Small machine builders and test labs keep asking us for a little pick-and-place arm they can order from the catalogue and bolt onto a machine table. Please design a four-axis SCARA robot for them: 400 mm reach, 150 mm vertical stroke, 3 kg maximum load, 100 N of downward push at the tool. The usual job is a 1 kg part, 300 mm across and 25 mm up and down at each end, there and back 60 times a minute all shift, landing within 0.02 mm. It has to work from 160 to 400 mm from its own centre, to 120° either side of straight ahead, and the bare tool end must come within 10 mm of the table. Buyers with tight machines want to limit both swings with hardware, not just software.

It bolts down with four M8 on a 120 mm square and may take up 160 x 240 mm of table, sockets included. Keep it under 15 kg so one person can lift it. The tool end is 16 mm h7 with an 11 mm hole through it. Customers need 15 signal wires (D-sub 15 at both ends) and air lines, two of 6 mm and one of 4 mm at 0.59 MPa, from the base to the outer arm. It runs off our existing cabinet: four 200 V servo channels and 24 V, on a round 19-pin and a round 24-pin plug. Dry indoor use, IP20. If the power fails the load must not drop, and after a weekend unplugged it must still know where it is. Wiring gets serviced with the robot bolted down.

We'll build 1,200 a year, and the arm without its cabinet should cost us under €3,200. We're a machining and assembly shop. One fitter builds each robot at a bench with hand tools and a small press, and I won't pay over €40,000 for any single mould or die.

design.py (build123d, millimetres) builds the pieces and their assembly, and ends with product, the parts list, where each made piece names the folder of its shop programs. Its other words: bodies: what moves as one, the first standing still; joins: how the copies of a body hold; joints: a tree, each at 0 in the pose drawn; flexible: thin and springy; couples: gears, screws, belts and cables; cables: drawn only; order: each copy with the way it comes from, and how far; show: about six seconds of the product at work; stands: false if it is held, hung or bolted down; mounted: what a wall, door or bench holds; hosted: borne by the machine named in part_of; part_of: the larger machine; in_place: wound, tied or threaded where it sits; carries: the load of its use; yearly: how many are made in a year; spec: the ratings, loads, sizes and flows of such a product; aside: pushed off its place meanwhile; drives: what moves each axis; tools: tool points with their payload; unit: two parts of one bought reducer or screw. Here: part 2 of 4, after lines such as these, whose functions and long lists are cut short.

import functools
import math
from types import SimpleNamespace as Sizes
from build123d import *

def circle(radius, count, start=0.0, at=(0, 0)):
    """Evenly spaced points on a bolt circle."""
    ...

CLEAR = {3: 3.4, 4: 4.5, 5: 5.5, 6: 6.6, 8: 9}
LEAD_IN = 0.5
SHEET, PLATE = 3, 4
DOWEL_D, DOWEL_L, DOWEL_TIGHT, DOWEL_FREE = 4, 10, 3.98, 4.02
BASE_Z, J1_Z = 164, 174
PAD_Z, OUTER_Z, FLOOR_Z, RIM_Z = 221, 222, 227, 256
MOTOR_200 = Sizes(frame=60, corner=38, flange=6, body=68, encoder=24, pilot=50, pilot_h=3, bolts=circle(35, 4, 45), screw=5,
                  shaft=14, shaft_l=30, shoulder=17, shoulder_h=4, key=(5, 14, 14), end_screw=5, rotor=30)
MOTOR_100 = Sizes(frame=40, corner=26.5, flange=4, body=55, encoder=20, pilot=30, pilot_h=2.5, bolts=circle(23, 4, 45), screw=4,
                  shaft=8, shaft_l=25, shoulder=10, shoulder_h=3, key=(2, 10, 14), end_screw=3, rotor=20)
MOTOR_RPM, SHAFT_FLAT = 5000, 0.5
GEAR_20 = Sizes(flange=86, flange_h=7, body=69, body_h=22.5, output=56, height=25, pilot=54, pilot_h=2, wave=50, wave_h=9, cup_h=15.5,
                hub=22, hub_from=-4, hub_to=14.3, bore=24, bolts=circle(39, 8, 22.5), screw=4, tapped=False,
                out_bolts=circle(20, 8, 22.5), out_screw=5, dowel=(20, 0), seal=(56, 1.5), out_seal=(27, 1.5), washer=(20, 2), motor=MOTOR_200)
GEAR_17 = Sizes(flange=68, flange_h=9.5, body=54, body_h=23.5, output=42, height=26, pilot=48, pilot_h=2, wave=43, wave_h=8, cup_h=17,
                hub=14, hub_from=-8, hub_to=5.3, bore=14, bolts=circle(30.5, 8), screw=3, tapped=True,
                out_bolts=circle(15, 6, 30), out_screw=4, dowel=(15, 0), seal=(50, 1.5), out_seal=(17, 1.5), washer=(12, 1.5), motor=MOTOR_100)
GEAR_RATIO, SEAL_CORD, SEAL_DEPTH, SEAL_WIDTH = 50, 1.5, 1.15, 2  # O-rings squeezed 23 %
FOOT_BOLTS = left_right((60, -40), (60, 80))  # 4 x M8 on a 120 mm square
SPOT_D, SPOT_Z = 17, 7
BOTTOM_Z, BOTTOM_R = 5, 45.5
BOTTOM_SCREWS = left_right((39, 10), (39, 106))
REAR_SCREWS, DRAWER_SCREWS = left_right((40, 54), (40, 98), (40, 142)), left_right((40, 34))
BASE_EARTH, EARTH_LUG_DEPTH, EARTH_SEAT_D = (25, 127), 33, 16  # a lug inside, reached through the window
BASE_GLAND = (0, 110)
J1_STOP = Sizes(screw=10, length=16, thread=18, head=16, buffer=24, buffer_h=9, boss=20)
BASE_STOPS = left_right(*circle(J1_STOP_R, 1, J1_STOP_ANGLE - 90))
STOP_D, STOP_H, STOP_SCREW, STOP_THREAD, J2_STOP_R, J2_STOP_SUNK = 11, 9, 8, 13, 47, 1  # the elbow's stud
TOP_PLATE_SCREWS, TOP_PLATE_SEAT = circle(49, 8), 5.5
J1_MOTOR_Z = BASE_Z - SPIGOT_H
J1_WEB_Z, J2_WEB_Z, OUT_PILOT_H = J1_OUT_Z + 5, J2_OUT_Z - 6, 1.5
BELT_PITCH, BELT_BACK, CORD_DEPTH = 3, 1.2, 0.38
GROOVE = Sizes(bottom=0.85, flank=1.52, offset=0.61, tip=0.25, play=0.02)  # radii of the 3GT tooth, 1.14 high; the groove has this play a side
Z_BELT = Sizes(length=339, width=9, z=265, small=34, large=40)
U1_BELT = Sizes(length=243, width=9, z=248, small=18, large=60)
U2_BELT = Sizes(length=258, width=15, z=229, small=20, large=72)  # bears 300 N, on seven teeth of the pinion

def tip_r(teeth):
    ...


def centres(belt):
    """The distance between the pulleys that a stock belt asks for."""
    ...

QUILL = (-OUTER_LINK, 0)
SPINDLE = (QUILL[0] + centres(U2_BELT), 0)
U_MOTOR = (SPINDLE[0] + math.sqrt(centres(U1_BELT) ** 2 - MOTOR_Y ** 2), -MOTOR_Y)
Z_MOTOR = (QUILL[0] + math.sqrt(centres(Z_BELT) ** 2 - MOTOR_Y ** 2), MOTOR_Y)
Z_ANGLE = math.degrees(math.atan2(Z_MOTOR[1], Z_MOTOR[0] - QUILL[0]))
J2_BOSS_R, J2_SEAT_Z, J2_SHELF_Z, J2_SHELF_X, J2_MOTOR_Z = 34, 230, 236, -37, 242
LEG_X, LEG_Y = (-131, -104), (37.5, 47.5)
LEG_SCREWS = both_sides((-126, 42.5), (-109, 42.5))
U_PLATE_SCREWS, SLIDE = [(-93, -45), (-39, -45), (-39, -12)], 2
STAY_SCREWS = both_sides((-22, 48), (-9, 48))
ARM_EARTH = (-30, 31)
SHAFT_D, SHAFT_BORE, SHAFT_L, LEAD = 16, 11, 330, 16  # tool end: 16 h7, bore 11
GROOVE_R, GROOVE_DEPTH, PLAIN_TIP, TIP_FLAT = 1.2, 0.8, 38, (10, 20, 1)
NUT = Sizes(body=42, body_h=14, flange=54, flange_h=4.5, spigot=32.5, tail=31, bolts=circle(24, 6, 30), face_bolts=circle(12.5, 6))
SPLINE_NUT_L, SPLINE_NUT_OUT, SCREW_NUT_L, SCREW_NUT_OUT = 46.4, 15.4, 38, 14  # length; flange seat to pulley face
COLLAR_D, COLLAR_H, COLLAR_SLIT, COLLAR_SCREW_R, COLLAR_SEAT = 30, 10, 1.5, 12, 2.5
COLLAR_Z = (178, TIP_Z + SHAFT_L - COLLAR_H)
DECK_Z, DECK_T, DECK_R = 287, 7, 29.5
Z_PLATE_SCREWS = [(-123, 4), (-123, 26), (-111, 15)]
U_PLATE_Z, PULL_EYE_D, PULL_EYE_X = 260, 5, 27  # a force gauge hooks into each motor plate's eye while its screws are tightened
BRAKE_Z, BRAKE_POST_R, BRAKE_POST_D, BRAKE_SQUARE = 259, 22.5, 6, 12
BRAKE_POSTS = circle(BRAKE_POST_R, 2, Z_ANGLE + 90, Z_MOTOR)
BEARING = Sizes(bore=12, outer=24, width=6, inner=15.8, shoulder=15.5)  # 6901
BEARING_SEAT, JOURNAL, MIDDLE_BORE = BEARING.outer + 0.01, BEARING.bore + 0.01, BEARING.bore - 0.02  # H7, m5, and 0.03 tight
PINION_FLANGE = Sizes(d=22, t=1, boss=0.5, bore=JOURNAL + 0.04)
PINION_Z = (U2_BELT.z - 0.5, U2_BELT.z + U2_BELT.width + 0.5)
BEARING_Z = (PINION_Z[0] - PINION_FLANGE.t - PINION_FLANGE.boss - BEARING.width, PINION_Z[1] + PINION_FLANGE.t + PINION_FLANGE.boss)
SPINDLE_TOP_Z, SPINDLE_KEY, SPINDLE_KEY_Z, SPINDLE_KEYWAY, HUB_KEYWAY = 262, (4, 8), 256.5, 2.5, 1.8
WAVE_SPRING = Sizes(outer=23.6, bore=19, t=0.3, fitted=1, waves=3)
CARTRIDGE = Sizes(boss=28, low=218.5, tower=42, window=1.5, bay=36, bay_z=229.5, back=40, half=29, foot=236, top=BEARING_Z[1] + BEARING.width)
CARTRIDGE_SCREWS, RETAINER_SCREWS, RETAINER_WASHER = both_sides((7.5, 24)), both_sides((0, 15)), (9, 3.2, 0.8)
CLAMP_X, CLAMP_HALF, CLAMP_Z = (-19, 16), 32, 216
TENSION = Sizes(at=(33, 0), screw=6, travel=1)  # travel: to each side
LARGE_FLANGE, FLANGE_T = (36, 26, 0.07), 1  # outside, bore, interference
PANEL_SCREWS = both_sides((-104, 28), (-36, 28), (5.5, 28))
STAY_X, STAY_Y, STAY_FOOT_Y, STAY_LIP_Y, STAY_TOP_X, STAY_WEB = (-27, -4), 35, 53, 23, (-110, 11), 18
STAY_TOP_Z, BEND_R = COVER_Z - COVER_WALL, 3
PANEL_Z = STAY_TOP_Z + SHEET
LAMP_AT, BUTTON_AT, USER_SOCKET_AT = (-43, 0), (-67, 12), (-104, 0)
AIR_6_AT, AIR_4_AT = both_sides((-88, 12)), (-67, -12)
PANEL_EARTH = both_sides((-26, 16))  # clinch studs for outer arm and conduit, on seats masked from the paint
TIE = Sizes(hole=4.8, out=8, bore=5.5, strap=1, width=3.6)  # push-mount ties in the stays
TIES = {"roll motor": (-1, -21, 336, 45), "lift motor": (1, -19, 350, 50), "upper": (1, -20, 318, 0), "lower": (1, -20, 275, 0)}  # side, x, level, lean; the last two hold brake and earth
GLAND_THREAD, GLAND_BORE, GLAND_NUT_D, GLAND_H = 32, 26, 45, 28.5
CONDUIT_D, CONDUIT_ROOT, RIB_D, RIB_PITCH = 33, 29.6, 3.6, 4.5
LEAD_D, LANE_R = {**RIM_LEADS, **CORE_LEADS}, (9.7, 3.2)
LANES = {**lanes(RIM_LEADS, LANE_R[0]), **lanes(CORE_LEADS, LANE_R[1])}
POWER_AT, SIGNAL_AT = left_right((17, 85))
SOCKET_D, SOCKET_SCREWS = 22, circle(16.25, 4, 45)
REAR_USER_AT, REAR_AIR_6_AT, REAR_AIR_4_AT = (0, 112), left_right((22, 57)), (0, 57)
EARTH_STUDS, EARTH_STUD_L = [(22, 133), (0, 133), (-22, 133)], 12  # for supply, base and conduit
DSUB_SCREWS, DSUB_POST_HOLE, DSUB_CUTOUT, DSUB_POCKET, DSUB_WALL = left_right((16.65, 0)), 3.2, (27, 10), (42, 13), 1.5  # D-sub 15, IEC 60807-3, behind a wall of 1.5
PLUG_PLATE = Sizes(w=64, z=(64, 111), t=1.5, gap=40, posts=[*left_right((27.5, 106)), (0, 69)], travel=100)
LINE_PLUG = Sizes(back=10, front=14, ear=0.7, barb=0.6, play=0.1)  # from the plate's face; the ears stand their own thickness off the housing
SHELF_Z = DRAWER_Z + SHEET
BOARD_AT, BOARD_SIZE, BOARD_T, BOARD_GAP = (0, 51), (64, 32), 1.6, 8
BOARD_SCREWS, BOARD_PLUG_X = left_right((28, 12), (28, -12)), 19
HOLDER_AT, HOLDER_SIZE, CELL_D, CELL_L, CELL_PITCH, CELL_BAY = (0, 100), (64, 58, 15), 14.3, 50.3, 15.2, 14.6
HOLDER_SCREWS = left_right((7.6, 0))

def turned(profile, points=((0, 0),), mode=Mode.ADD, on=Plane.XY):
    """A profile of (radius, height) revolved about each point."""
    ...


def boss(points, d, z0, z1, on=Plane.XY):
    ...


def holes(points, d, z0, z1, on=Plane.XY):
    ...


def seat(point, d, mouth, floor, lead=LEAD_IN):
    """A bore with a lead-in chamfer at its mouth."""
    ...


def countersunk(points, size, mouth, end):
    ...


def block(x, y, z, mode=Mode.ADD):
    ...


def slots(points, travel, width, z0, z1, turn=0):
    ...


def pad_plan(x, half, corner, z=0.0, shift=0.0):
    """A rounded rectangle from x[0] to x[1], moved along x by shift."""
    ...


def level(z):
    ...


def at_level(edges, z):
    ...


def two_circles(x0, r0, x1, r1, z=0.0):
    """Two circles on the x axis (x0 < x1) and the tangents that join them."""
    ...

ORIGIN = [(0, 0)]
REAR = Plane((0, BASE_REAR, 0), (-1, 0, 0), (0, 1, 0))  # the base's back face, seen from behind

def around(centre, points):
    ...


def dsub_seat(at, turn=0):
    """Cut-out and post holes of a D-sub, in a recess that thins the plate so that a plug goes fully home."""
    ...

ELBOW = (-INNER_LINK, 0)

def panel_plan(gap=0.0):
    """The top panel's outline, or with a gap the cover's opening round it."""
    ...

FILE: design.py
def make_top_panel():
    with BuildPart() as panel:
        extrude(panel_plan(), amount=SHEET)
        dsub_seat(USER_SOCKET_AT, 90)
        holes(PANEL_SCREWS, CLEAR[4], 0, SHEET)
        holes(ORIGIN, GLAND_THREAD + 0.4, 0, SHEET)
        holes([LAMP_AT], 16.3, 0, SHEET)
        holes([*AIR_6_AT, BUTTON_AT], 12.3, 0, SHEET)
        holes([AIR_4_AT], 10.3, 0, SHEET)
        holes(PANEL_EARTH, 4, 0, SHEET)
    return panel.part


STAY_GUSSET = 40


def tie_holes(side):
    return [(x, z) for on, x, z, _ in TIES.values() if on == side]


def make_stay(side=1):
    """One of the two bent legs that carry the top panel and the conduit's pull. Its edges are broken, and the leads are tied to it."""
    foot, head, outer = RIM_Z + SHEET, STAY_TOP_Z - SHEET, STAY_Y + SHEET
    with BuildPart() as stay:
        with BuildSketch(Plane.YZ.offset(STAY_TOP_X[0])) as section:
            Polygon((STAY_Y, RIM_Z), (STAY_FOOT_Y, RIM_Z), (STAY_FOOT_Y, foot), (outer, foot), (outer, STAY_TOP_Z), (STAY_LIP_Y, STAY_TOP_Z),
                    (STAY_LIP_Y, head), (STAY_Y, head), align=None)
            near = lambda *points: section.vertices().filter_by(lambda v: any(abs(v.X - y) + abs(v.Y - z) < 1e-3 for y, z in points))
            fillet(near((outer, foot), (STAY_Y, head)), BEND_R)
            fillet(near((STAY_Y, RIM_Z), (outer, STAY_TOP_Z)), BEND_R + SHEET)
        extrude(amount=STAY_TOP_X[1] - STAY_TOP_X[0])
        with BuildSketch(Plane.XZ):
            Polygon(*stay_outline(RIM_Z, STAY_TOP_Z), align=None)
        extrude(amount=-STAY_FOOT_Y, mode=Mode.INTERSECT)
        holes(STAY_SCREWS[::2], CLEAR[4], RIM_Z, foot)
        holes(PANEL_SCREWS[::2], CLEAR[4], head, STAY_TOP_Z)
        holes(tie_holes(side), TIE.hole, -outer, -STAY_Y, Plane.XZ)
        if side < 0:
            mirror(about=Plane.XZ, mode=Mode.REPLACE)
    return stay.part


def stay_outline(bottom, top):
    """The stay seen from the side, as (x, height)."""
    web = STAY_TOP_Z - STAY_WEB
    return [(STAY_X[0], bottom), (STAY_X[1], bottom), (STAY_X[1], web - STAY_GUSSET), (STAY_TOP_X[1], web), (STAY_TOP_X[1], top), (STAY_TOP_X[0], top),
            (STAY_TOP_X[0], web), (STAY_X[0] - 12, web), (STAY_X[0], web - STAY_GUSSET)]


def make_left_stay():
    return make_stay(-1)


def make_right_stay():
    return make_stay(1)


# ================================================================ lift and roll drives
def deck_plan():
    with BuildSketch(mode=Mode.PRIVATE) as plan:
        with BuildLine():
            nose = ThreePointArc(*circle(DECK_R, 1, 105, QUILL), (QUILL[0] - DECK_R, 0), *circle(DECK_R, 1, -105, QUILL))
            flank = [(LEG_X[0], LEG_Y[0] - 2), (LEG_X[0], LEG_Y[1]), (LEG_X[1], LEG_Y[1])]
            Polyline(nose @ 1, *[(x, -y) for x, y in flank], *flank[::-1], nose @ 0)
        make_face()
        fillet(plan.vertices().filter_by(lambda v: abs(v.Y) > LEG_Y[1] - 1), 3)
        fillet(plan.vertices().filter_by(lambda v: abs(abs(v.Y) - flank[0][1]) < 0.01), 8.5)
    return plan.sketch


def make_deck():
    """The bridge that carries the screw nut and the lift motor's plate. It floats on its screws until the shaft has been run through both nuts and has centred it."""
    top = DECK_Z + DECK_T
    with BuildPart() as deck:
        with BuildSketch(level(RIM_Z)):
            add(deck_plan())
        extrude(amount=top - RIM_Z)
        block((QUILL[0] - 2 * DECK_R, LEG_X[1]), (-LEG_Y[0], LEG_Y[0]), (RIM_Z, DECK_Z), Mode.SUBTRACT)
        block((QUILL[0] - 2 * DECK_R, LEG_X[0]), (-LEG_Y[1], LEG_Y[1]), (RIM_Z, DECK_Z), Mode.SUBTRACT)
        seat(QUILL, NUT.body, DECK_Z, top)
        holes(around(QUILL, NUT.bolts), 3, DECK_Z, top)
        holes(LEG_SCREWS, CLEAR[4], RIM_Z, top)
        slots(Z_PLATE_SCREWS, 2 * SLIDE, CLEAR[4], DECK_Z, top)
    return deck.part


def z_plate_outline():
    x, y = Z_MOTOR
    return [(-128, -2), (x + 22, -2), (x + 22, y - 12), (x + 33, y - 5), (x + 33, y + 5), (x + 22, y + 12), (x + 22, y + 27), (x - 22, y + 27), (x - 34, y + 10), (-128, y + 10)]


def u_plate_outline():
    x, y = U_MOTOR
    return [(-101, -51), (-32, -51), (-32, y + 21), (x - 21, y + 21), (x - 21, y - 6), (-101, y - 14)]


def motor_plate(outline, motor):
    with BuildSketch(mode=Mode.PRIVATE) as plan:
        Polygon(*outline, align=None)
        fillet(plan.vertices(), 3)
    extrude(plan.sketch, amount=PLATE, dir=(0, 0, 1))
    holes([motor], MOTOR_100.pilot + 0.3, 0, PLATE)
    holes(around(motor, [(PULL_EYE_X, 0)]), PULL_EYE_D, 0, PLATE)
    holes(around(motor, MOTOR_100.bolts), MOTOR_100.screw, 0, PLATE)


def make_lift_motor_plate():
    with BuildPart() as plate:
        motor_plate(z_plate_outline(), Z_MOTOR)
        holes(Z_PLATE_SCREWS, 4, 0, PLATE)
        holes(BRAKE_POSTS, 3, 0, PLATE)
    return plate.part


def make_roll_motor_plate():
    with BuildPart() as plate:
        motor_plate(u_plate_outline(), U_MOTOR)
        slots(U_PLATE_SCREWS, 2 * SLIDE, CLEAR[4], 0, PLATE)
    return plate.part


@functools.cache
def pulley_section(teeth):
    """Across a pulley with the 3GT groove: a round bottom, two flanks and two rounded tips, all tangent. A groove lies on +x."""
    rim, flank, bottom = tip_r(teeth), GROOVE.flank + GROOVE.play, GROOVE.bottom + GROOVE.play
    flank_centre = Vector(rim, -GROOVE.offset)
    bottom_centre = Vector(rim - math.sqrt((flank - bottom) ** 2 - GROOVE.offset ** 2), 0)
    a, b, c = rim - GROOVE.tip, flank_centre.length, flank + GROOVE.tip
    tip_centre = (flank_centre * (a / b)).rotate(Axis.Z, math.degrees(math.acos((a * a + b * b - c * c) / (2 * a * b))))
    low, high = (flank_centre + (centre - flank_centre).normalized() * flank for centre in (bottom_centre, tip_centre))
    land, other = tip_centre * (rim / a), lambda p: Vector(p.X, -p.Y)
    arcs = [(other(land), other(high), other(tip_centre)), (other(high), other(low), other(flank_centre)), (other(low), low, bottom_centre),
            (low, high, flank_centre), (high, land, tip_centre), (land, other(land).rotate(Axis.Z, 360 / teeth), Vector())]
    pitch = [Edge.make_three_point_arc(p, centre + ((p + q) / 2 - centre).normalized() * (p - centre).length, q) for p, q, centre in arcs]
    return Face(Wire([arc.rotate(Axis.Z, 360 * k / teeth) for k in range(teeth) for arc in pitch]))


def toothed(teeth, profile):
    """A pulley turned from toothed bar; where its profile passes outside the teeth, they stay."""
    low, high = min(z for _, z in profile), max(z for _, z in profile)
    extrude(pulley_section(teeth).moved(Pos(0, 0, low - 1)), amount=high - low + 2, dir=(0, 0, 1))
    turned(profile, mode=Mode.INTERSECT)


def past_teeth(teeth):
    return tip_r(teeth) + 0.5


def set_screw_holes(z, reach):
    """Two M3 at right angles, for the flats of a motor shaft."""
    holes([(0, z)], 3, 0, reach, Plane.YZ)
    holes([(0, z)], 3, -reach, 0, Plane.XZ)


def bored(outside, bore, low, high):
    """A profile closed through its bore, with a lead-in at each end."""
    return [(bore / 2 + 0.3, low), *outside, (bore / 2 + 0.3, high), (bore / 2, high - 0.3), (bore / 2, low + 0.3)]


# The pulleys on motors and nuts have their origin at the lower edge of their belt. Their teeth reach past it on both sides.
PULLEY_BORE = MOTOR_100.shaft + 0.01
ROLL_HUB = Sizes(d=14, bottom=-9, screw=-5.5, flange=22, top=U_PLATE_Z + PLATE - MOTOR_100.shoulder_h - U1_BELT.z)
LIFT_HUB = Sizes(d=20, bottom=-16, screw=15, stub=16.8, top=DECK_Z - MOTOR_100.shoulder_h - Z_BELT.z)  # both stop on their motor's shoulder


def make_roll_motor_pulley():
    hub, rim, top = ROLL_HUB.d / 2, past_teeth(U1_BELT.small), U1_BELT.width + 1
    with BuildPart() as pulley:
        toothed(U1_BELT.small, bored([(hub, ROLL_HUB.bottom), (hub, -1), (rim, -1), (rim, top), (hub, top), (hub, ROLL_HUB.top)], PULLEY_BORE, ROLL_HUB.bottom, ROLL_HUB.top))
        for z in (-1 - FLANGE_T, top):
            turned([(hub - 1, z), (ROLL_HUB.flange / 2, z), (ROLL_HUB.flange / 2, z + FLANGE_T), (hub - 1, z + FLANGE_T)])
        set_screw_holes(ROLL_HUB.screw, ROLL_HUB.d)
    return pulley.part


def lift_motor_pulley_profile():
    seat_r, rim, top = sum(LARGE_FLANGE[1:]) / 2, past_teeth(Z_BELT.small), Z_BELT.width + 1
    return [(LIFT_HUB.stub / 2, LIFT_HUB.bottom), (LIFT_HUB.stub / 2, -2), (seat_r, -2), (seat_r, -1), (rim, -1), (rim, top), (seat_r, top), (seat_r, top + 1),
            (LIFT_HUB.d / 2, top + 1), (LIFT_HUB.d / 2, LIFT_HUB.top)]


def make_lift_motor_pulley():
    """Its lower end is the square hub of the brake."""
    with BuildPart() as pulley:
        toothed(Z_BELT.small, bored(lift_motor_pulley_profile(), PULLEY_BORE, LIFT_HUB.bottom, LIFT_HUB.top))
        with BuildSketch(level(LIFT_HUB.bottom)):
            Circle(LIFT_HUB.stub)
            Rectangle(BRAKE_SQUARE, BRAKE_SQUARE, mode=Mode.SUBTRACT)
        extrude(amount=-3 - LIFT_HUB.bottom, mode=Mode.SUBTRACT)
        set_screw_holes(LIFT_HUB.screw, LIFT_HUB.d)
    return pulley.part


SPLINE_FACE_Z, SCREW_FACE_Z = FLOOR_Z + SPLINE_NUT_OUT, DECK_Z - SCREW_NUT_OUT
REGISTER, PULLEY_BORE_NUT, PULLEY_WEB, PULLEY_CUP, PULLEY_HUB = NUT.spigot + 0.02, SHAFT_D + 2, 4, 58, 40


def roll_nut_pulley_profile():
    """A bell that reaches down round the nut's flange."""
    face, rim, top = SPLINE_FACE_Z - U2_BELT.z, past_teeth(U2_BELT.large), U2_BELT.width + 1
    return [(PULLEY_BORE_NUT / 2, face), (REGISTER / 2, face), (REGISTER / 2, face - 2.5), (REGISTER / 2 + 0.5, face - 3), (PULLEY_CUP / 2, face - 3), (PULLEY_CUP / 2, -0.5),
            (rim, -0.5), (rim, top), (PULLEY_HUB / 2, top), (PULLEY_HUB / 2, face + PULLEY_WEB), (PULLEY_BORE_NUT / 2, face + PULLEY_WEB)]


def make_roll_nut_pulley():
    with BuildPart() as pulley:
        toothed(U2_BELT.large, roll_nut_pulley_profile())
        holes(NUT.face_bolts, CLEAR[3], 0, 2 * U2_BELT.width)
    return pulley.part


def lift_nut_pulley_profile():
    face, rim = SCREW_FACE_Z - Z_BELT.z, past_teeth(Z_BELT.large)
    return [(PULLEY_BORE_NUT / 2, -1), (rim, -1), (rim, face + 2), (REGISTER / 2 + 0.3, face + 2), (REGISTER / 2, face + 1.7), (REGISTER / 2, face), (PULLEY_BORE_NUT / 2, face)]


def make_lift_nut_pulley():
    with BuildPart() as pulley:
        toothed(Z_BELT.large, lift_nut_pulley_profile())
        holes(NUT.face_bolts, CLEAR[3], -1, Z_BELT.width + 5)
    return pulley.part


# The pinion runs between its two bearings, and the first belt runs round the upper one.
MIDDLE = Sizes(hub=19, cup=44, web=CARTRIDGE.top + 3.5, rim=(U1_BELT.z - 1.5, U1_BELT.z + U1_BELT.width + 1.5), window=10)
KEYWAY_TO = BEARING.bore / 2 + HUB_KEYWAY


def middle_pulley_profile():
    """Hollow below, where it reaches down over the bearing cartridge."""
    rim, face, cup = past_teeth(U1_BELT.large), CARTRIDGE.top, MIDDLE.cup / 2
    return [(BEARING.shoulder / 2, face), (BEARING.shoulder / 2, face + 0.5), (MIDDLE.hub / 2, face + 0.5), (MIDDLE.hub / 2, MIDDLE.web), (cup, MIDDLE.web), (cup, MIDDLE.rim[0]),
            (rim, MIDDLE.rim[0]), (rim, MIDDLE.rim[1]), (cup, MIDDLE.rim[1]), (cup, SPINDLE_TOP_Z)]


def make_middle_pulley():
    """Shrunk and keyed on the spindle. The screws that retain the upper bearing go in through its two windows."""
    with BuildPart() as pulley:
        toothed(U1_BELT.large, bored(middle_pulley_profile(), MIDDLE_BORE, CARTRIDGE.top, SPINDLE_TOP_Z))
        block((0, KEYWAY_TO), (-SPINDLE_KEY[0] / 2, SPINDLE_KEY[0] / 2), (CARTRIDGE.top, SPINDLE_TOP_Z), Mode.SUBTRACT)
        holes(RETAINER_SCREWS, MIDDLE.window, MIDDLE.web, SPINDLE_TOP_Z)
    return pulley.part


def spindle_profile():
    r, rim, low = JOURNAL / 2, past_teeth(U2_BELT.small), BEARING_Z[0]
    return [(r - LEAD_IN, low), (r, low + LEAD_IN), (r, PINION_Z[0]), (rim, PINION_Z[0]), (rim, PINION_Z[1]), (r, PINION_Z[1]), (r, SPINDLE_TOP_Z - LEAD_IN), (r - LEAD_IN, SPINDLE_TOP_Z)]


def make_pinion_spindle():
    width, length = SPINDLE_KEY
    with BuildPart() as spindle:
        toothed(U2_BELT.small, [(0, BEARING_Z[0]), *spindle_profile(), (0, SPINDLE_TOP_Z)])
        with BuildSketch(Plane.YZ.offset(BEARING.bore / 2 - SPINDLE_KEYWAY)):
            with Locations((0, SPINDLE_KEY_Z)):
                SlotOverall(length, width, rotation=90)
        extrude(amount=width, mode=Mode.SUBTRACT)
    return spindle.part


def pinion_flange_profile():
    flange = PINION_FLANGE
    return [(flange.d / 2, 0), (flange.d / 2, flange.t), (BEARING.shoulder / 2, flange.t), (BEARING.shoulder / 2, flange.t + flange.boss)]


def make_pinion_flange():
    """Guides the belt; its boss bears on the bearing's inner ring."""
    profile = pinion_flange_profile()
    with BuildPart() as flange:
        turned([(PINION_FLANGE.bore / 2, 0), *profile, (PINION_FLANGE.bore / 2, profile[-1][1])])
    return flange.part


CARTRIDGE_FLOOR_Z = BEARING_Z[0] - WAVE_SPRING.fitted


def cartridge_foot(z=0.0):
    return pad_plan((-CARTRIDGE.tower / 2, CARTRIDGE.back), CARTRIDGE.half, 5, z)


def make_cartridge():
    """Both bearings sit in its one bore. The second roll belt goes in through its window and is pushed back into the bay, 6 clear of the bore all round;
    the spindle then passes through the belt's loop with its bearings on, and comes out the same way for a change of belt."""
    with BuildPart() as cartridge:
        extrude(cartridge_foot(FLOOR_Z), amount=CARTRIDGE.foot - FLOOR_Z)
        boss(ORIGIN, CARTRIDGE.tower, CARTRIDGE.foot, CARTRIDGE.top)
        block((-CARTRIDGE.tower, CARTRIDGE.window), (-CARTRIDGE.tower, CARTRIDGE.tower), (FLOOR_Z, BEARING_Z[1]), Mode.SUBTRACT)
        boss(ORIGIN, CARTRIDGE.boss, CARTRIDGE.low, FLOOR_Z)
        seat((0, 0), BEARING_SEAT, CARTRIDGE.top, CARTRIDGE_FLOOR_Z)
        holes(ORIGIN, CARTRIDGE.bay, CARTRIDGE.bay_z, BEARING_Z[1])
        holes(CARTRIDGE_SCREWS, 5, FLOOR_Z, CARTRIDGE.foot)
        holes(RETAINER_SCREWS, 3, BEARING_Z[1], CARTRIDGE.top)
        holes([TENSION.at], TENSION.screw, FLOOR_Z, CARTRIDGE.foot)
    return cartridge.part


def make_cartridge_clamp():
    """Lies under the arm and slides with the cartridge; it keeps the slots in the floor shut."""
    with BuildPart() as clamp:
        extrude(pad_plan(CLAMP_X, CLAMP_HALF, 6, CLAMP_Z), amount=PAD_Z - CLAMP_Z)
        holes(ORIGIN, CARTRIDGE.boss + 0.4, CARTRIDGE.low - 0.5, PAD_Z)
        countersunk(CARTRIDGE_SCREWS, 5, CLAMP_Z, PAD_Z)
    return clamp.part


def ring(outer, bore, length):
    with BuildPart() as part:
        turned([(bore / 2, 0), (outer / 2, 0), (outer / 2, length), (bore / 2, length)])
    return part.part


def wave_spacer(gear, motor_gap):
    """(outside, bore, length) between the motor shaft's shoulder and the wave generator."""
    return gear.hub - 2, gear.motor.shaft + 0.1, motor_gap + gear.hub_from - gear.motor.shoulder_h


RINGS = {  # outside, bore, length
    "j1_spacer": wave_spacer(GEAR_20, J1_Z - J1_MOTOR_Z), "j2_spacer": wave_spacer(GEAR_17, J2_MOTOR_Z - OUTER_Z),
    "j1_washer": (GEAR_20.washer[0], CLEAR[5], GEAR_20.washer[1]), "j2_washer": (GEAR_17.washer[0], CLEAR[3], GEAR_17.washer[1]),
    "plate_spacer": (10, CLEAR[4], U_PLATE_Z - RIM_Z), "brake_post": (BRAKE_POST_D, CLEAR[3], DECK_Z - PLATE - BRAKE_Z), "large_flange": (*LARGE_FLANGE[:2], FLANGE_T)}


def make_j1_spacer():
    return ring(*RINGS["j1_spacer"])


def make_j2_spacer():
    return ring(*RINGS["j2_spacer"])


def make_j1_washer():
    return ring(*RINGS["j1_washer"])


def make_j2_washer():
    return ring(*RINGS["j2_washer"])


def make_plate_spacer():
    return ring(*RINGS["plate_spacer"])


def make_brake_post():
    return ring(*RINGS["brake_post"])


def make_large_flange():
    return ring(*RINGS["large_flange"])


def collar_profile():
    return [(COLLAR_D / 2 - 0.5, 0), (COLLAR_D / 2, 0.5), (COLLAR_D / 2, COLLAR_H - 0.5), (COLLAR_D / 2 - 0.5, COLLAR_H)]


def make_collar():
    """Slit on +x; the clamp screw comes from -y."""
    screw = [(COLLAR_SCREW_R, COLLAR_H / 2)]
    with BuildPart() as collar:
        turned(bored(collar_profile(), SHAFT_D + 0.01, 0, COLLAR_H))
        block((0, COLLAR_D), (-COLLAR_SLIT / 2, COLLAR_SLIT / 2), (0, COLLAR_H), Mode.SUBTRACT)
        holes(screw, 6, COLLAR_SEAT, COLLAR_D, Plane.XZ)
        holes(screw, CLEAR[3], 0, COLLAR_SEAT, Plane.XZ)
        holes(screw, 3, -COLLAR_D, 0, Plane.XZ)
    return collar.part


# ================================================================ bought units
def servo_plan(motor, shrink=0):
    with BuildSketch(mode=Mode.PRIVATE) as plan:
        Rectangle(motor.frame - shrink, motor.frame - shrink)
        Circle(motor.corner + 1.5, mode=Mode.INTERSECT)
    return plan.sketch


def plug(x, y, z, width):
    """A keyed socket on a motor's side with its latched plug; the lead leaves toward the motor's back."""
    block((x - 0.8, x + 2), (y - width / 2, y + width / 2), (z - 5, z + 7))
    block((x + 2, x + 9), (y - width / 2, y + width / 2), (z - PLUG_TAIL, z + 6))
    block((x + 9, x + 10), (y - 1.5, y + 1.5), (z - 2, z + 5))


def tail_plug(width, depth, z0, z1):
    """A keyed socket on the back of a panel part, with its latched plug."""
    block((-width / 2, width / 2), (-depth / 2, depth / 2), (z0, z1))
    block((-1, 1), (depth / 2, depth / 2 + 0.8), (z0 + 1, z1))


POWER_PLUG_DROP, POWER_PLUG_Y, ENCODER_PLUG_DROP, PLUG_OUT, PLUG_TAIL = 24, 8.5, 9, 5.5, 7
POWER_PLUG_W, ENCODER_PLUG_W = 9, 7  # 4 and 6 poles; neither fits the other's socket, nor the brake's


def make_stator(motor):
    """Origin on the mounting face, shaft toward +z."""
    with BuildPart() as stator:
        extrude(servo_plan(motor), amount=-motor.body)
        with BuildSketch(level(-motor.flange)):
            for x, y in motor.bolts:
                with Locations(Pos(1.2 * x, 1.2 * y) * Rot(Z=math.degrees(math.atan2(y, x)))):
                    SlotCenterToCenter(0.4 * math.hypot(x, y), 2 * motor.screw)
        extrude(amount=-motor.body, mode=Mode.SUBTRACT)
        turned([(0, 0), (motor.pilot / 2 - 0.01, 0), (motor.pilot / 2 - 0.01, motor.pilot_h - 0.4), (motor.pilot / 2 - 0.4, motor.pilot_h), (0, motor.pilot_h)])
        holes(motor.bolts, CLEAR[motor.screw], -motor.flange, 0)
        turned([(0, -motor.body), *[(r + 0.05, z + 0.05 * way) for r, z, way in rotor_profile(motor)], (motor.shoulder / 2 + 0.05, motor.pilot_h), (0, motor.pilot_h)], mode=Mode.SUBTRACT)
        plug(motor.frame / 2, POWER_PLUG_Y, -POWER_PLUG_DROP, POWER_PLUG_W)
    return stator.part


def rotor_profile(motor):
    """Rear bearing, magnet drum and front bearing as (radius, height, the way that a shoulder looks)."""
    neck, race, drum, back = motor.shoulder / 2, motor.rotor / 2 - 1, motor.rotor / 2, -motor.body
    return [(neck, back, 0), (neck, back + 2, -1), (race, back + 2, -1), (race, back + 8, 1), (neck, back + 8, 1), (neck, back + 12, -1), (drum, back + 12, -1),
            (drum, -14, 1), (neck, -14, 1), (neck, -10, -1), (race, -10, -1), (race, -3, 1), (neck, -3, 1)]


def make_rotor(motor, keyed):
    width, length, middle = motor.key
    with BuildPart() as rotor:
        turned([(0, -motor.body), *[p[:2] for p in rotor_profile(motor)], (motor.shoulder / 2, motor.shoulder_h), (motor.shaft / 2, motor.shoulder_h),
                (motor.shaft / 2, motor.shaft_l - 0.4), (motor.shaft / 2 - 0.4, motor.shaft_l), (0, motor.shaft_l)])
        boss(ORIGIN, 6, -motor.body - 8, -motor.body)
        boss(ORIGIN, motor.frame / 2, -motor.body - 8, -motor.body - 7)  # code disc
        if keyed:
            with BuildSketch(Plane.YZ.offset(motor.shaft / 2 - 0.6 * width)):
                with Locations((0, motor.shaft_l - 1 - length / 2)):
                    SlotOverall(length, width, rotation=90)
            extrude(amount=width, mode=Mode.SUBTRACT)
            holes(ORIGIN, motor.end_screw, motor.shaft_l - 2.4 * motor.end_screw, motor.shaft_l)
        else:
            flat, span = (motor.shaft / 2 - SHAFT_FLAT, motor.shaft), (-motor.shaft, motor.shaft)
            block(flat, span, (motor.shoulder_h + 2, motor.shaft_l), Mode.SUBTRACT)
            block(span, flat, (motor.shoulder_h + 2, motor.shaft_l), Mode.SUBTRACT)
    return rotor.part


def make_encoder(motor):
    """The cap on a motor's back, with the absolute encoder's board in it."""
    back, radius = -motor.body - motor.encoder, motor.frame / 2 - 1.5
    with BuildPart() as encoder:
        turned([(radius - 2, -motor.body), (radius, -motor.body), (radius, back + 2), (radius - 2, back), (0, back), (0, back + 2), (radius - 2, back + 2),
                (radius - 2, back + 8), (0, back + 8), (0, back + 9.6), (radius - 2, back + 9.6)])
        plug(radius, 0, -motor.body - ENCODER_PLUG_DROP, ENCODER_PLUG_W)
    return encoder.part


def make_key(width, length):
    """DIN 6885 A, standing along z with its underside on x = 0."""
    with BuildPart() as key:
        with BuildSketch(Plane.YZ):
            SlotOverall(length, width, rotation=90)
        extrude(amount=width)
    return key.part

def seal_groove(seal, z, way):
    bore, cord = seal
    turned([(bore / 2 - 0.2, z), (bore / 2 + cord + 0.3, z), (bore / 2 + cord + 0.3, z + way * SEAL_DEPTH), (bore / 2 - 0.2, z + way * SEAL_DEPTH)], mode=Mode.SUBTRACT)


# A strain wave unit has its origin on its mounting face, and its output toward +z.
def race(gear):
    """Radius, height and half diagonal of the cross rollers."""
    return gear.output / 2 + 0.2, gear.cup_h + 2.5, 2


def make_circular_spline(gear):
    teeth, pilot = gear.wave / 2 + 0.7, gear.pilot / 2 - 0.01
    with BuildPart() as spline:
        turned([(teeth, -gear.pilot_h), (pilot - 0.3, -gear.pilot_h), (pilot, 0.3 - gear.pilot_h), (pilot, 0), (gear.flange / 2 - 0.4, 0), (gear.flange / 2, 0.4),
                (gear.flange / 2, gear.flange_h - 0.4), (gear.flange / 2 - 0.4, gear.flange_h), (gear.body / 2, gear.flange_h), (gear.body / 2, gear.cup_h),
                (teeth + 2.8, gear.cup_h), (teeth + 2.8, gear.wave_h + 1), (teeth, gear.wave_h + 1)])
        holes(gear.bolts, gear.screw if gear.tapped else CLEAR[gear.screw], 0, gear.flange_h)
        seal_groove(gear.seal, 0, 1)
    return spline.part


def make_outer_race(gear):
    r, z, half = race(gear)
    with BuildPart() as outer:
        turned([(r + 0.1, gear.cup_h), (gear.body / 2, gear.cup_h), (gear.body / 2, gear.body_h), (r + 3, gear.body_h), (r + 3, gear.body_h - 1.5), (r + 0.1, gear.body_h - 1.5),
                (r + 0.1, z + half - 0.1), (r + half, z), (r + 0.1, z - half + 0.1)])
    return outer.part


def make_cross_rollers(gear):
    r, z, half = race(gear)
    with BuildPart() as rollers:  # the set of rollers is drawn as one ring
        turned([(r - half, z), (r, z - half), (r + half, z), (r, z + half)])
    return rollers.part


def make_lip_seal(gear):
    r = race(gear)[0]
    with BuildPart() as seal:
        turned([(gear.output / 2, gear.body_h - 1), (r + 3, gear.body_h - 1.5), (r + 3, gear.body_h), (gear.output / 2, gear.body_h - 0.4)])
    return seal.part


def make_output_flange(gear):
    """The cross roller bearing's inner ring."""
    r, z, half = race(gear)
    rim, half = gear.output / 2 - 0.01, half + 0.05
    with BuildPart() as flange:
        turned([(gear.bore / 2, gear.cup_h), (rim, gear.cup_h), (rim, z - half + r - rim), (r - half, z), (rim, z + half - r + rim), (rim, gear.height - 0.4),
                (rim - 0.4, gear.height), (gear.bore / 2, gear.height)])
        holes(gear.out_bolts, gear.out_screw, gear.height - 8.5, gear.height)
        holes([gear.dowel], DOWEL_FREE, gear.height - DOWEL_L / 2, gear.height)
        seal_groove(gear.out_seal, gear.height, -1)
    return flange.part


def make_flexspline(gear):
    r = gear.wave / 2 + 0.05
    with BuildPart() as cup:
        turned([(r, 0.5), (r + 0.6, 0.5), (r + 0.6, gear.cup_h - 0.5), (gear.bore / 2 + 6, gear.cup_h - 0.5), (gear.bore / 2 + 6, gear.cup_h), (gear.bore / 2, gear.cup_h),
                (gear.bore / 2, gear.cup_h - 1.1), (r, gear.cup_h - 1.1)])
    return cup.part


def make_wave_generator(gear):
    motor, r, web = gear.motor, gear.wave / 2, min(gear.wave_h - 1.5, gear.hub_to - 0.5)
    with BuildPart() as wave:
        turned(bored([(gear.hub / 2, gear.hub_from), (gear.hub / 2, 2), (r - 5, 2), (r - 5, 1), (r, 1), (r, gear.wave_h), (r - 5, gear.wave_h), (r - 5, web),
                      (gear.hub / 2, web), (gear.hub / 2, gear.hub_to)], motor.shaft + 0.01, gear.hub_from, gear.hub_to))
        block((0, motor.shaft / 2 + 0.4 * motor.key[0] + 0.2), (-motor.key[0] / 2, motor.key[0] / 2), (gear.hub_from, gear.hub_to), Mode.SUBTRACT)
    return wave.part


def make_shaft():
    """One right-hand helix of 16 mm lead and four straight spline grooves, above a plain tool end with its flat. All run out at the top, which enters the nuts first."""
    r, path_r = SHAFT_D / 2, SHAFT_D / 2 + GROOVE_R - GROOVE_DEPTH
    with BuildPart(mode=Mode.PRIVATE) as turn:
        with BuildLine():
            Helix(LEAD, LEAD, path_r)
        with BuildSketch(Plane.XZ):
            with Locations((path_r, 0)):
                Circle(GROOVE_R)
        sweep(is_frenet=True)
    with BuildPart() as shaft:
        turned(bored([(r - 0.5, 0), (r, 0.5), (r, SHAFT_L - 0.5), (r - 0.5, SHAFT_L)], SHAFT_BORE, 0, SHAFT_L))
        for k in range(math.ceil((SHAFT_L - PLAIN_TIP) / LEAD)):
            add(turn.part.moved(Pos(0, 0, PLAIN_TIP + 1.5 + k * LEAD) * Rot(Z=15)), mode=Mode.SUBTRACT, clean=False)
        holes(circle(path_r + 0.1, 4, 65), 2 * GROOVE_R, PLAIN_TIP, SHAFT_L)
        block((-r, r), (-r, TIP_FLAT[2] - r), TIP_FLAT[:2], Mode.SUBTRACT)
    return shaft.part


# A nut has its origin where its flange bears, and its pulley face toward +z.
NUT_RACES = (-10, 0)


def make_nut_bearing():
    """The flanged outer ring of a nut's double-row support bearing."""
    r = NUT.spigot / 2 + 0.05
    with BuildPart() as outer:
        turned([(r, -NUT.body_h), (NUT.body / 2 - 0.5, -NUT.body_h), (NUT.body / 2 - 0.01, 0.5 - NUT.body_h), (NUT.body / 2 - 0.01, 0), (NUT.flange / 2, 0), (NUT.flange / 2, NUT.flange_h), (r, NUT.flange_h)])
        for z in NUT_RACES:
            turned([(r - 1, z - 1.55), (r + 2, z - 1.55), (r + 2, z + 1.55), (r - 1, z + 1.55)], mode=Mode.SUBTRACT)
        holes(NUT.bolts, CLEAR[3], 0, NUT.flange_h)
    return outer.part


def make_nut(length, out):
    r = NUT.spigot / 2
    with BuildPart() as nut:
        turned(bored([(NUT.tail / 2, out - length), (NUT.tail / 2, -NUT.body_h), (r, -NUT.body_h), (r, out - 0.4), (r - 0.4, out)], SHAFT_D + 0.06, out - length, out))
        for z in NUT_RACES:  # each row of balls is drawn as a ring
            turned([(r - 1, z - 1.5), (r + 2, z - 1.5), (r + 2, z + 1.5), (r - 1, z + 1.5)])
        holes(NUT.face_bolts, 3, out - 7.5, out)
    return nut.part


BRAKE = Sizes(d=38, ears=3, disc=30, disc_z=(-8, -5), depth=21, bore=18, plug_out=27, plug_drop=11)


def make_brake():
    """Origin on its mounting ears; coil and armature lie below the disc. Its two-pole plug points straight back, well below the pulley."""
    with BuildPart() as brake:
        boss(ORIGIN, BRAKE.d, -BRAKE.depth, 0)
        with BuildSketch():
            SlotCenterToCenter(2 * BRAKE_POST_R, 7, rotation=90)
        extrude(amount=-BRAKE.ears)
        holes(ORIGIN, BRAKE.bore, -BRAKE.depth, 0)
        holes(ORIGIN, BRAKE.disc + 1, BRAKE.disc_z[0] - 0.05, BRAKE.disc_z[1] + 0.05)
        holes(circle(BRAKE_POST_R, 2, 90), CLEAR[3], -BRAKE.ears, 0)
        with BuildPart(mode=Mode.PRIVATE) as socket:
            block((BRAKE.d / 2 - 1, BRAKE.plug_out), (-3, 3), (-2.5, 2.5))
            block((BRAKE.d / 2 + 2, BRAKE.plug_out - 1), (-1, 1), (2.5, 3.5))
        add(socket.part.moved(Pos(0, 0, -BRAKE.plug_drop) * Rot(Z=-Z_ANGLE)))
    return brake.part


def make_brake_disc():
    with BuildPart() as disc:
        with BuildSketch(level(BRAKE.disc_z[0])):
            Circle(BRAKE.disc / 2)
            Rectangle(BRAKE_SQUARE + 0.08, BRAKE_SQUARE + 0.08, mode=Mode.SUBTRACT)
        extrude(amount=BRAKE.disc_z[1] - BRAKE.disc_z[0])
    return disc.part


def make_belt(belt):
    """Large pulley at the origin, small one on +x. The teeth are left off."""
    with BuildPart() as band:
        for grow, mode in ((BELT_BACK, Mode.ADD), (0, Mode.SUBTRACT)):
            extrude(two_circles(0, tip_r(belt.large) + grow, centres(belt), tip_r(belt.small) + grow), amount=belt.width, dir=(0, 0, 1), mode=mode)
    return band.part


def make_stop_bolt():
    r = STOP_SCREW / 2
    with BuildPart() as stop:
        turned([(0, -STOP_THREAD), (r - 0.7, -STOP_THREAD), (r, 0.7 - STOP_THREAD), (r, 0), (STOP_D / 2, 0), (STOP_D / 2, STOP_H), (0, STOP_H)])
        fillet(at_level(stop.edges(), STOP_H), 1.5)
        hexagon(5, STOP_H - 3.5, STOP_H, Mode.SUBTRACT)
    return stop.part


def make_wave_spring():
    """Preloads both of the spindle's bearings; its crests stand 0.2 into the lower one's outer ring."""
    spring, turns = WAVE_SPRING, range(0, 360, 15)
    rise = (spring.fitted + 0.2 - spring.t) / 2
    rims = [Edge.make_spline([(*circle(d / 2, 1, a)[0], rise * (1 + math.cos(math.radians(spring.waves * a)))) for a in turns], periodic=True) for d in (spring.bore, spring.outer)]
    with BuildPart() as washer:
        add(Solid.extrude(Face.make_surface_from_curves(*rims), (0, 0, spring.t)))
    return washer.part


def hexagon(flats, z0, z1, mode=Mode.ADD):
    with BuildSketch(level(z0), mode=Mode.PRIVATE) as plan:
        RegularPolygon(flats / 2, 6, major_radius=False)
    extrude(plan.sketch, amount=z1 - z0, mode=mode)


GLAND_SHANK, GLAND_FLOOR, CAP_THREAD, CAP_THREAD_Z = 9, 15.5, 36, (5.5, 13)
GRIP = Sizes(d=31, z=2, free=12, squeezed=10, drawn=10.3)


def make_gland():
    """Body of the conduit's fitting, with the seat of the cable grip."""
    r = GLAND_NUT_D / 2
    with BuildPart() as gland:
        turned([(GLAND_BORE / 2, -GLAND_SHANK), (GLAND_THREAD / 2, -GLAND_SHANK), (GLAND_THREAD / 2, 0), (r + 0.5, 0), (r + 0.5, 1.5), (r - 2.5, 1.5), (r - 2.5, CAP_THREAD_Z[0]),
                (CAP_THREAD / 2, CAP_THREAD_Z[0]), (CAP_THREAD / 2, CAP_THREAD_Z[1]), (GRIP.d / 2, CAP_THREAD_Z[1]), (GRIP.d / 2, GRIP.z), (GLAND_BORE / 2, GRIP.z)])
    return gland.part


def make_gland_cap():
    """The fluted nut: the conduit swivels in it, and its sleeve squeezes the cable grip on to the leads."""
    r, low, roof, sleeve = GLAND_NUT_D / 2, CAP_THREAD_Z[0], CAP_THREAD_Z[1] + 0.5, GRIP.z + GRIP.squeezed
    with BuildPart() as cap:
        turned([(CAP_THREAD / 2, low), (r - 0.7, low), (r, low + 0.7), (r, GLAND_H), (CONDUIT_D / 2 + 0.3, GLAND_H), (CONDUIT_D / 2 + 0.3, GLAND_FLOOR), (GLAND_BORE / 2, GLAND_FLOOR),
                (GLAND_BORE / 2, sleeve), (GRIP.d / 2 - 0.2, sleeve), (GRIP.d / 2 - 0.2, roof), (CAP_THREAD / 2, roof)])
        fillet(at_level(cap.edges(), GLAND_H).sort_by(SortBy.RADIUS)[-1], 4.5)
        holes(circle(r + 0.8, 20), 4, low + 2, GLAND_H)
    return cap.part


def make_cable_grip():
    """Slit rubber insert, drawn a little into the cap. Squeezed by a sixth, it holds each lead, so that the conduit's pull and twist end there."""
    with BuildPart() as grip:
        boss(ORIGIN, GRIP.d, -GRIP.drawn / 2, GRIP.drawn / 2)
        for name, lane in LANES.items():
            holes([lane], LEAD_D[name], -GRIP.drawn / 2, GRIP.drawn / 2)
    return grip.part


def make_line_plug(width, height):
    """A keyed plug, toward +z, latched in its socket, which snaps into the plug plate by two ears. The two halves are drawn as one"""
    x, y, size, catch = width / 2, height / 2, LINE_PLUG, -PLUG_PLATE.t - LINE_PLUG.play
    with BuildPart() as pair:
        block((-x, x), (-y, y), (-size.back, 4))
        block((-x, x), (-y - 1, y + 1), (0, 1.2))
        block((0.6 - x, x - 0.6), (0.6 - y, y - 0.6), (4, size.front))
        block((-1.5, 1.5), (y - 0.6, y + 1.4), (2, size.front - 2))
        with BuildSketch(Plane.XZ) as ears:
            inner, outer = x + size.ear, x + 2 * size.ear
            Polygon((x, -size.back), (outer, 1 - size.back), (outer, catch - 3), (outer + size.barb, catch - 0.5), (outer + size.barb, catch), (outer, catch), (outer, -0.2),
                    (inner, -0.2), (inner, 1.5 - size.back), (x, 1.5 - size.back), align=None)
            mirror(ears.sketch_local, about=Plane.YZ)
        extrude(amount=1.5, both=True)
    return pair.part


def make_cable_tie():
    """Push-mount tie: its anchor snaps into a stay below z = 0, and its foot stands the lead, which runs along y, clear of the steel."""
    catch, tip = -SHEET - 0.1, -SHEET - 6
    with BuildPart() as tie:
        turned([(0, 0), (4.5, 0), (4.5, 0.6), (2.5, 2), (2.5, TIE.out - TIE.bore / 2), (0, TIE.out - TIE.bore / 2)])
        boss([(0, TIE.out)], TIE.bore + 2 * TIE.strap, -TIE.width / 2, TIE.width / 2, Plane.XZ)
        holes([(0, TIE.out)], TIE.bore, -TIE.width, TIE.width, Plane.XZ)
        with BuildSketch(Plane.XZ):
            half = [(2, 0), (2, 0.5 - SHEET), (0.6, 0.5 - SHEET), (0.6, tip + 1.5), (0.9, tip + 1.5), (2.1, catch), (2.7, catch), (1.1, tip)]
            Polygon(*half[::-1], *[(-x, z) for x, z in half], align=None)
        extrude(amount=1.2, both=True)
    return tie.part


def make_bundle_tie():
    """A plain tie round the elbow motor's lead and its encoder's, which is short and stiff."""
    span, width = (LEAD_D["J2 motor"] + LEAD_D["J2 encoder"]) / 2, LEAD_D["J2 motor"]
    with BuildPart() as tie:
        with BuildSketch():
            SlotCenterToCenter(span, width + 2 * TIE.strap, rotation=90)
            with Locations((-width / 2 - 2, 0)):
                Rectangle(4, 4.5)
            SlotCenterToCenter(span, width, rotation=90, mode=Mode.SUBTRACT)
        extrude(amount=TIE.width / 2, both=True)
    return tie.part


TERMINAL = Sizes(d=8, t=0.8, reach=7, barrel=4, top=10)
TOOTHED_WASHER = (8, 4.3, 0.8)


def make_ring_terminal():
    """Its tongue is bent up, with the crimp barrel on +x."""
    with BuildPart() as terminal:
        boss(ORIGIN, TERMINAL.d, 0, TERMINAL.t)
        block((0, TERMINAL.reach), (-1.7, 1.7), (0, TERMINAL.t))
        block((TERMINAL.reach - TERMINAL.t, TERMINAL.reach), (-1.7, 1.7), (0, 5))
        boss([(TERMINAL.reach + 1.4, 0)], TERMINAL.barrel, 3, TERMINAL.top)
        holes(ORIGIN, 4.3, 0, TERMINAL.t)
    return terminal.part


def make_toothed_washer():
    outer, bore, height = TOOTHED_WASHER
    with BuildPart() as washer:
        add(ring(outer, bore, height))
        holes(circle(outer / 2, 8), 1.6, 0, height)
    return washer.part


def make_clinch_stud():
    with BuildPart() as stud:
        turned([(0, 0), (2, 0), (2, EARTH_STUD_L - 0.5), (1.5, EARTH_STUD_L), (0, EARTH_STUD_L)])
    return stud.part


def make_lock_nut():
    """ISO 10511 M4."""
    with BuildPart() as nut:
        hexagon(7, 0, 3.2)
        turned([(0, 3.2), (3.3, 3.2), (2.8, 5), (0, 5)])
        holes(ORIGIN, 4, 0, 5)
    return nut.part


def make_nut_hex(size, flats, height):
    with BuildPart() as nut:
        hexagon(flats, 0, height)
        holes(ORIGIN, size, 0, height)
    return nut.part


AIR_6, AIR_4 = Sizes(tube=6, d=12, thread=12, up=20.5, down=14), Sizes(tube=4, d=9, thread=10, up=15.5, down=12)


def make_air_fitting(air):
    r = air.d / 2
    with BuildPart() as fitting:
        turned([(0, -air.down), (r - 1.5, -air.down), (r - 1.5, 3 - air.down), (air.thread / 2, 3 - air.down), (air.thread / 2, 0), (r, 0), (r, air.up - 4), (r - 1.5, air.up - 2.5),
                (r - 2, air.up - 2.5), (r - 2, air.up - 1.2), (r - 0.8, air.up - 1.2), (r - 0.8, air.up), (0, air.up)])
        hexagon(air.thread + 2, 0, 3)
        holes(ORIGIN, air.tube + 0.1, -air.down, air.up)
    return fitting.part


LAMP_D, LAMP_RING_H, LAMP_H, LAMP_DOWN, LENS_THREAD = 24.5, 9.5, 22, 18, (18, 4)


def make_lamp_holder():
    with BuildPart() as lamp:
        turned([(0, -12), (8, -12), (8, 0), (LAMP_D / 2, 0), (LAMP_D / 2, LAMP_RING_H), (0, LAMP_RING_H)])
        tail_plug(8, 6, -LAMP_DOWN, -12)
        boss(ORIGIN, LENS_THREAD[0], LAMP_RING_H, LAMP_RING_H + LENS_THREAD[1])
    return lamp.part


def make_lamp_lens():
    with BuildPart() as lens:
        turned([(0, LAMP_RING_H), (LAMP_D / 2 - 0.8, LAMP_RING_H), (LAMP_D / 2 - 2.2, LAMP_H), (0, LAMP_H)])
        fillet(at_level(lens.edges(), LAMP_H), 6)
        with PolarLocations(0, 16):  # flutes
            add(Solid.make_cylinder(1.5, LAMP_H - LAMP_RING_H, Plane((LAMP_D / 2 + 0.35, 0, LAMP_RING_H - 0.5), z_dir=(-0.11, 0, 1))), mode=Mode.SUBTRACT)
        holes(ORIGIN, LENS_THREAD[0], LAMP_RING_H, LAMP_RING_H + LENS_THREAD[1] + 2)
    return lens.part


BUTTON_DOWN = 16


def make_button():
    with BuildPart() as button:
        turned([(0, -10), (6, -10), (6, 0), (7, 0), (7, 2), (4.5, 2.5), (4.5, 4), (0, 4.5)])
        tail_plug(7, 5, -BUTTON_DOWN, -10)
    return button.part


DSUB_SHELL, DSUB_BACK, DSUB_DOWN, DSUB_NUT = 6, 7, 14, 4
UNC_4_40 = (2.845, 0.635)
JACK_POST = Sizes(flats=4.75, height=4.8, stud=5.5, socket=4)


def make_dsub():
    """D-sub 15 socket; its flange lies behind the panel, below z = 0, and has a riveted 4-40 nut in each hole."""
    with BuildPart() as socket:
        with BuildSketch():
            RectangleRounded(39.2, 12.5, 1.5)
        extrude(amount=-1)
        with BuildSketch(level(-DSUB_BACK)) as shell:
            Trapezoid(24.8, 8, 80)
            fillet(shell.vertices(), 2)
        extrude(amount=DSUB_BACK + DSUB_SHELL)
        tail_plug(18, 7, -DSUB_DOWN, -DSUB_BACK)
        holes([((k - 7) * 1.385, 1.42 if k % 2 else -1.42) for k in range(15)], 1.1, 1, DSUB_SHELL)
        boss(DSUB_SCREWS, 5.2, -DSUB_NUT, -1)
        holes(DSUB_SCREWS, UNC_4_40[0], -DSUB_NUT, 0)
    return socket.part


def make_jack_post():
    """Female screw lock: it holds the D-sub to the panel, and takes the locking screw of the user's plug."""
    with BuildPart() as post:
        hexagon(JACK_POST.flats, 0, JACK_POST.height)
        boss(ORIGIN, UNC_4_40[0], -JACK_POST.stud, 0)
        holes(ORIGIN, UNC_4_40[0], JACK_POST.height - JACK_POST.socket, JACK_POST.height)
    return post.part


SOCKET_FLANGE, SOCKET_DOWN = 2.5, 12


def make_round_socket(pins):
    """Square-flanged circular receptacle with a key. An odd pin stands in the middle, and mates first: it is the earth"""
    with BuildPart() as socket:
        with BuildSketch():
            RectangleRounded(30, 30, 3)
        extrude(amount=SOCKET_FLANGE)
        boss(ORIGIN, SOCKET_D, -SOCKET_DOWN, 16)
        holes(ORIGIN, SOCKET_D - 3, 6, 16)
        block((-1, 1), (SOCKET_D / 2 - 2.5, SOCKET_D / 2 - 1), (6, 15))
        boss(circle(6.8, pins * 2 // 3, 15) + circle(3.4, pins // 3), 1.1, 6, 13)
        if pins % 2:
            boss(ORIGIN, 1.6, 6, 14)
        holes(SOCKET_SCREWS, 3.3, 0, SOCKET_FLANGE)
    return socket.part


CELL_X = [(k - 1.5) * CELL_PITCH for k in range(4)]
CELL_Z, HOLDER_FLOOR = 11.2, 2


def make_cell_holder():
    with BuildPart() as holder:
        with BuildSketch():
            RectangleRounded(*HOLDER_SIZE[:2], 2)
        extrude(amount=HOLDER_SIZE[2])
        holes([(x, CELL_Z + (CELL_BAY - CELL_D) / 2) for x in CELL_X], CELL_BAY, -CELL_L / 2, CELL_L / 2, Plane.XZ)
        for x in CELL_X:
            block((x - CELL_D / 2 + 0.4, x + CELL_D / 2 - 0.4), (-CELL_L / 2, CELL_L / 2), (CELL_Z, HOLDER_SIZE[2]), Mode.SUBTRACT)
        block((-HOLDER_SIZE[0], HOLDER_SIZE[0]), (-9, 9), (CELL_Z - 5, HOLDER_SIZE[2]), Mode.SUBTRACT)  # finger notch
        holes(HOLDER_SCREWS, 3.3, 0, HOLDER_FLOOR)
        holes(HOLDER_SCREWS, 6.2, HOLDER_FLOOR, CELL_Z)
    return holder.part


def make_cell():
    with BuildPart() as cell:
        turned([(0, 0), (6.75, 0), (CELL_D / 2, 0.5), (CELL_D / 2, 48.6), (6.75, 49.1), (2.55, 49.1), (2.55, CELL_L), (0, CELL_L)])
    return cell.part


POST_THREAD = 6


def make_post(length):
    """Hexagonal spacer, M3 stud below and M3 hole above."""
    with BuildPart() as post:
        hexagon(5.5, 0, length)
        boss(ORIGIN, 3, -SHEET, 0)
        holes(ORIGIN, 3, length - POST_THREAD, length)
    return post.part


# ================================================================ standard parts
HEADS = {"ISO4762": {3: (5.5, 3, 2.5), 4: (7, 4, 3), 5: (8.5, 5, 4), 8: (13, 8, 6), 10: (16, 10, 8)}, "ISO7380": {3: (5.7, 1.65, 2), 4: (7.6, 2.2, 2.5)},
         "ISO7045": {4: (8, 3.1, 4.4)}, "ISO10642": {3: (6.72, 0, 2), 5: (11.2, 0, 3), 6: (13.44, 0, 4)}, "ISO4026": {3: (3, 0, 1.5)}}


@functools.cache
def make_screw(name):
    standard, size = name.split(" M")
    d, length = map(int, size.split("x"))
    across, high, key = HEADS[standard][d]
    r, head = d / 2, across / 2
    top = {"ISO4762": [(r, 0), (head, 0), (head, 0.9 * high), (head - 0.1 * high, high)],
           "ISO7380": [(r, 0), (head, 0), (head, 0.15 * high), (0.85 * head, 0.5 * high), (0.62 * head, 0.82 * high), (0.42 * head, high)],
           "ISO7045": [(r, 0), (head, 0), (head, 0.45 * high), (0.85 * head, 0.72 * high), (0.6 * head, high)],
           "ISO10642": [(r, r - head), (head, 0)], "ISO4026": [(r, 0)]}[standard]
    with BuildPart() as screw:
        turned([(0, -length), (r - 0.12 * d, -length), (r, 0.12 * d - length), *top, (0, high)])
        if standard == "ISO7045":  # cross recess
            for x, y in ((key / 2, d / 8), (d / 8, key / 2)):
                block((-x, x), (-y, y), (high - 0.42 * d, high), Mode.SUBTRACT)
        else:
            hexagon(key, high - 0.42 * d, high, Mode.SUBTRACT)
    return screw.part


def make_dowel():
    with BuildPart() as pin:
        turned([(0, 0), (DOWEL_D / 2 - 0.4, 0), (DOWEL_D / 2, 0.4), (DOWEL_D / 2, DOWEL_L - 0.4), (DOWEL_D / 2 - 0.4, DOWEL_L), (0, DOWEL_L)])
    return pin.part


def make_o_ring(bore, cord):
    with BuildPart() as seal:
        Torus((bore + cord) / 2, cord / 2)
    return seal.part


# ================================================================ places
WASHER_4, WASHER_8, FOOT_BOLT_L = (9, 4.3, 0.8), (16, 8.4, 1.6), 20
TABLE, FLIP = Pos(0, 0, FOOT_BOLT_L - SPOT_Z - WASHER_8[2]), Rot(180, 0, 0)  # the foot bolts reach down to z = 0
ARM = TABLE * Pos(*ELBOW)
J1_GEAR, J2_GEAR = TABLE * Pos(0, 0, J1_Z), ARM * Pos(0, 0, OUTER_Z) * FLIP
J1_MOTOR, J2_MOTOR = TABLE * Pos(0, 0, J1_MOTOR_Z), ARM * Pos(0, 0, J2_MOTOR_Z) * FLIP
ROLL_MOTOR, LIFT_MOTOR = ARM * Pos(*U_MOTOR, U_PLATE_Z + PLATE) * FLIP, ARM * Pos(*Z_MOTOR, DECK_Z) * FLIP
ROLL_PULLEY, LIFT_PULLEY = ARM * Pos(*U_MOTOR, U1_BELT.z), ARM * Pos(*Z_MOTOR, Z_BELT.z)
SHAFT_AXIS, SPINDLE_AXIS = ARM * Pos(*QUILL), ARM * Pos(*SPINDLE)
SPLINE_NUT, SCREW_NUT = SHAFT_AXIS * Pos(0, 0, FLOOR_Z), SHAFT_AXIS * Pos(0, 0, DECK_Z) * FLIP
COLLAR_TURNS = (90, 0)
COLLARS = [SHAFT_AXIS * Pos(0, 0, z + COLLAR_H) * Rot(Z=turn) * FLIP for z, turn in zip(COLLAR_Z, COLLAR_TURNS)]
BACK, QUARTER = TABLE * REAR.location, Rot(Z=90)
BOARD, HOLDER = TABLE * Pos(*BOARD_AT, SHELF_Z + BOARD_GAP), TABLE * Pos(*HOLDER_AT, SHELF_Z)
PLUG_FACE = BACK * Pos(0, 0, -PLUG_PLATE.gap - PLUG_PLATE.t)
TIE_PLACES = {name: ARM * Pos(x, side * STAY_Y, z) * Rot(Y=lean) * Rot(X=90 * side) for name, (side, x, z, lean) in TIES.items()}
GLANDS = [TABLE * Pos(*BASE_GLAND, BASE_Z), ARM * Pos(0, 0, PANEL_Z)]
TOP_DSUB, REAR_DSUB = ARM * Pos(*USER_SOCKET_AT, STAY_TOP_Z) * QUARTER, BACK * Pos(*REAR_USER_AT)


def spots(frame, points, z=0.0, turn=Location()):
    return [frame * Pos(x, y, z) * turn for x, y in points]


def key_place(motor_place, motor):
    return motor_place * Pos(motor.shaft / 2 - 0.6 * motor.key[0], 0, motor.shaft_l - 1 - motor.key[1] / 2)


def set_screws(pulley, z, length):
    out = MOTOR_100.shaft / 2 - SHAFT_FLAT + length
    return [pulley * Pos(out, 0, z) * Rot(0, 90, 0), pulley * Pos(0, out, z) * Rot(-90, 0, 0)]


# Each earth lead has a terminal of its own, under a toothed washer on bare metal: three studs on the connector plate, two on the top panel, one screw each in base and outer arm.
EARTH_SEATS = [*spots(BACK, EARTH_STUDS, 0, FLIP * QUARTER), *spots(ARM, PANEL_EARTH, STAY_TOP_Z, FLIP),
               BACK * Pos(*BASE_EARTH, -EARTH_LUG_DEPTH) * Rot(Z=180), ARM * Pos(*ARM_EARTH, J2_SHELF_Z)]
EARTH_TOPS = [place * Pos(0, 0, TERMINAL.t + TOOTHED_WASHER[2]) for place in EARTH_SEATS]
SCREWS = {  # name: standard, places. Those of drives, collars and stops go in with threadlocker
    "Foot bolt": (f"ISO4762 M8x{FOOT_BOLT_L}", spots(TABLE, FOOT_BOLTS, SPOT_Z + WASHER_8[2])),
    "Bottom plate screw": ("ISO7380 M3x8", spots(TABLE, BOTTOM_SCREWS, BOTTOM_Z - SHEET, FLIP)),
    "Holder screw": ("ISO7380 M3x5", spots(HOLDER, HOLDER_SCREWS, HOLDER_FLOOR)),
    "Connector plate screw": ("ISO7380 M4x10", spots(BACK, REAR_SCREWS, SHEET)),
    "Socket screw": ("ISO7380 M3x6", spots(BACK, around(POWER_AT, SOCKET_SCREWS) + around(SIGNAL_AT, SOCKET_SCREWS), SHEET + SOCKET_FLANGE)),
    "Plug plate screw": ("ISO7380 M3x6", spots(PLUG_FACE, PLUG_PLATE.posts, 0, FLIP)),
    "Drawer screw": ("ISO4762 M4x10", spots(BACK, DRAWER_SCREWS, SHEET)),
    "Board screw": ("ISO7380 M3x6", spots(BOARD, BOARD_SCREWS, BOARD_T)),
    "Base stop screw": (f"ISO4762 M{J1_STOP.screw}x{J1_STOP.length}", spots(TABLE, BASE_STOPS, BASE_Z)),
    "Base earth screw": ("ISO4762 M4x8", EARTH_TOPS[5:6]),
    "Arm earth screw": ("ISO4762 M4x8", EARTH_TOPS[6:]),
    "Top plate screw": ("ISO4762 M4x14", spots(TABLE, TOP_PLATE_SCREWS, BASE_Z + TOP_PLATE_SEAT)),
    "J1 motor screw": ("ISO4762 M5x16", spots(J1_MOTOR, MOTOR_200.bolts, -MOTOR_200.flange, FLIP)),
    "J1 reducer screw": ("ISO4762 M4x16", spots(J1_GEAR, GEAR_20.bolts, GEAR_20.flange_h)),
    "J1 shaft screw": ("ISO4762 M5x12", spots(J1_GEAR, ORIGIN, GEAR_20.hub_to + GEAR_20.washer[1])),
    "J1 output screw": ("ISO4762 M5x12", spots(TABLE, GEAR_20.out_bolts, J1_WEB_Z)),
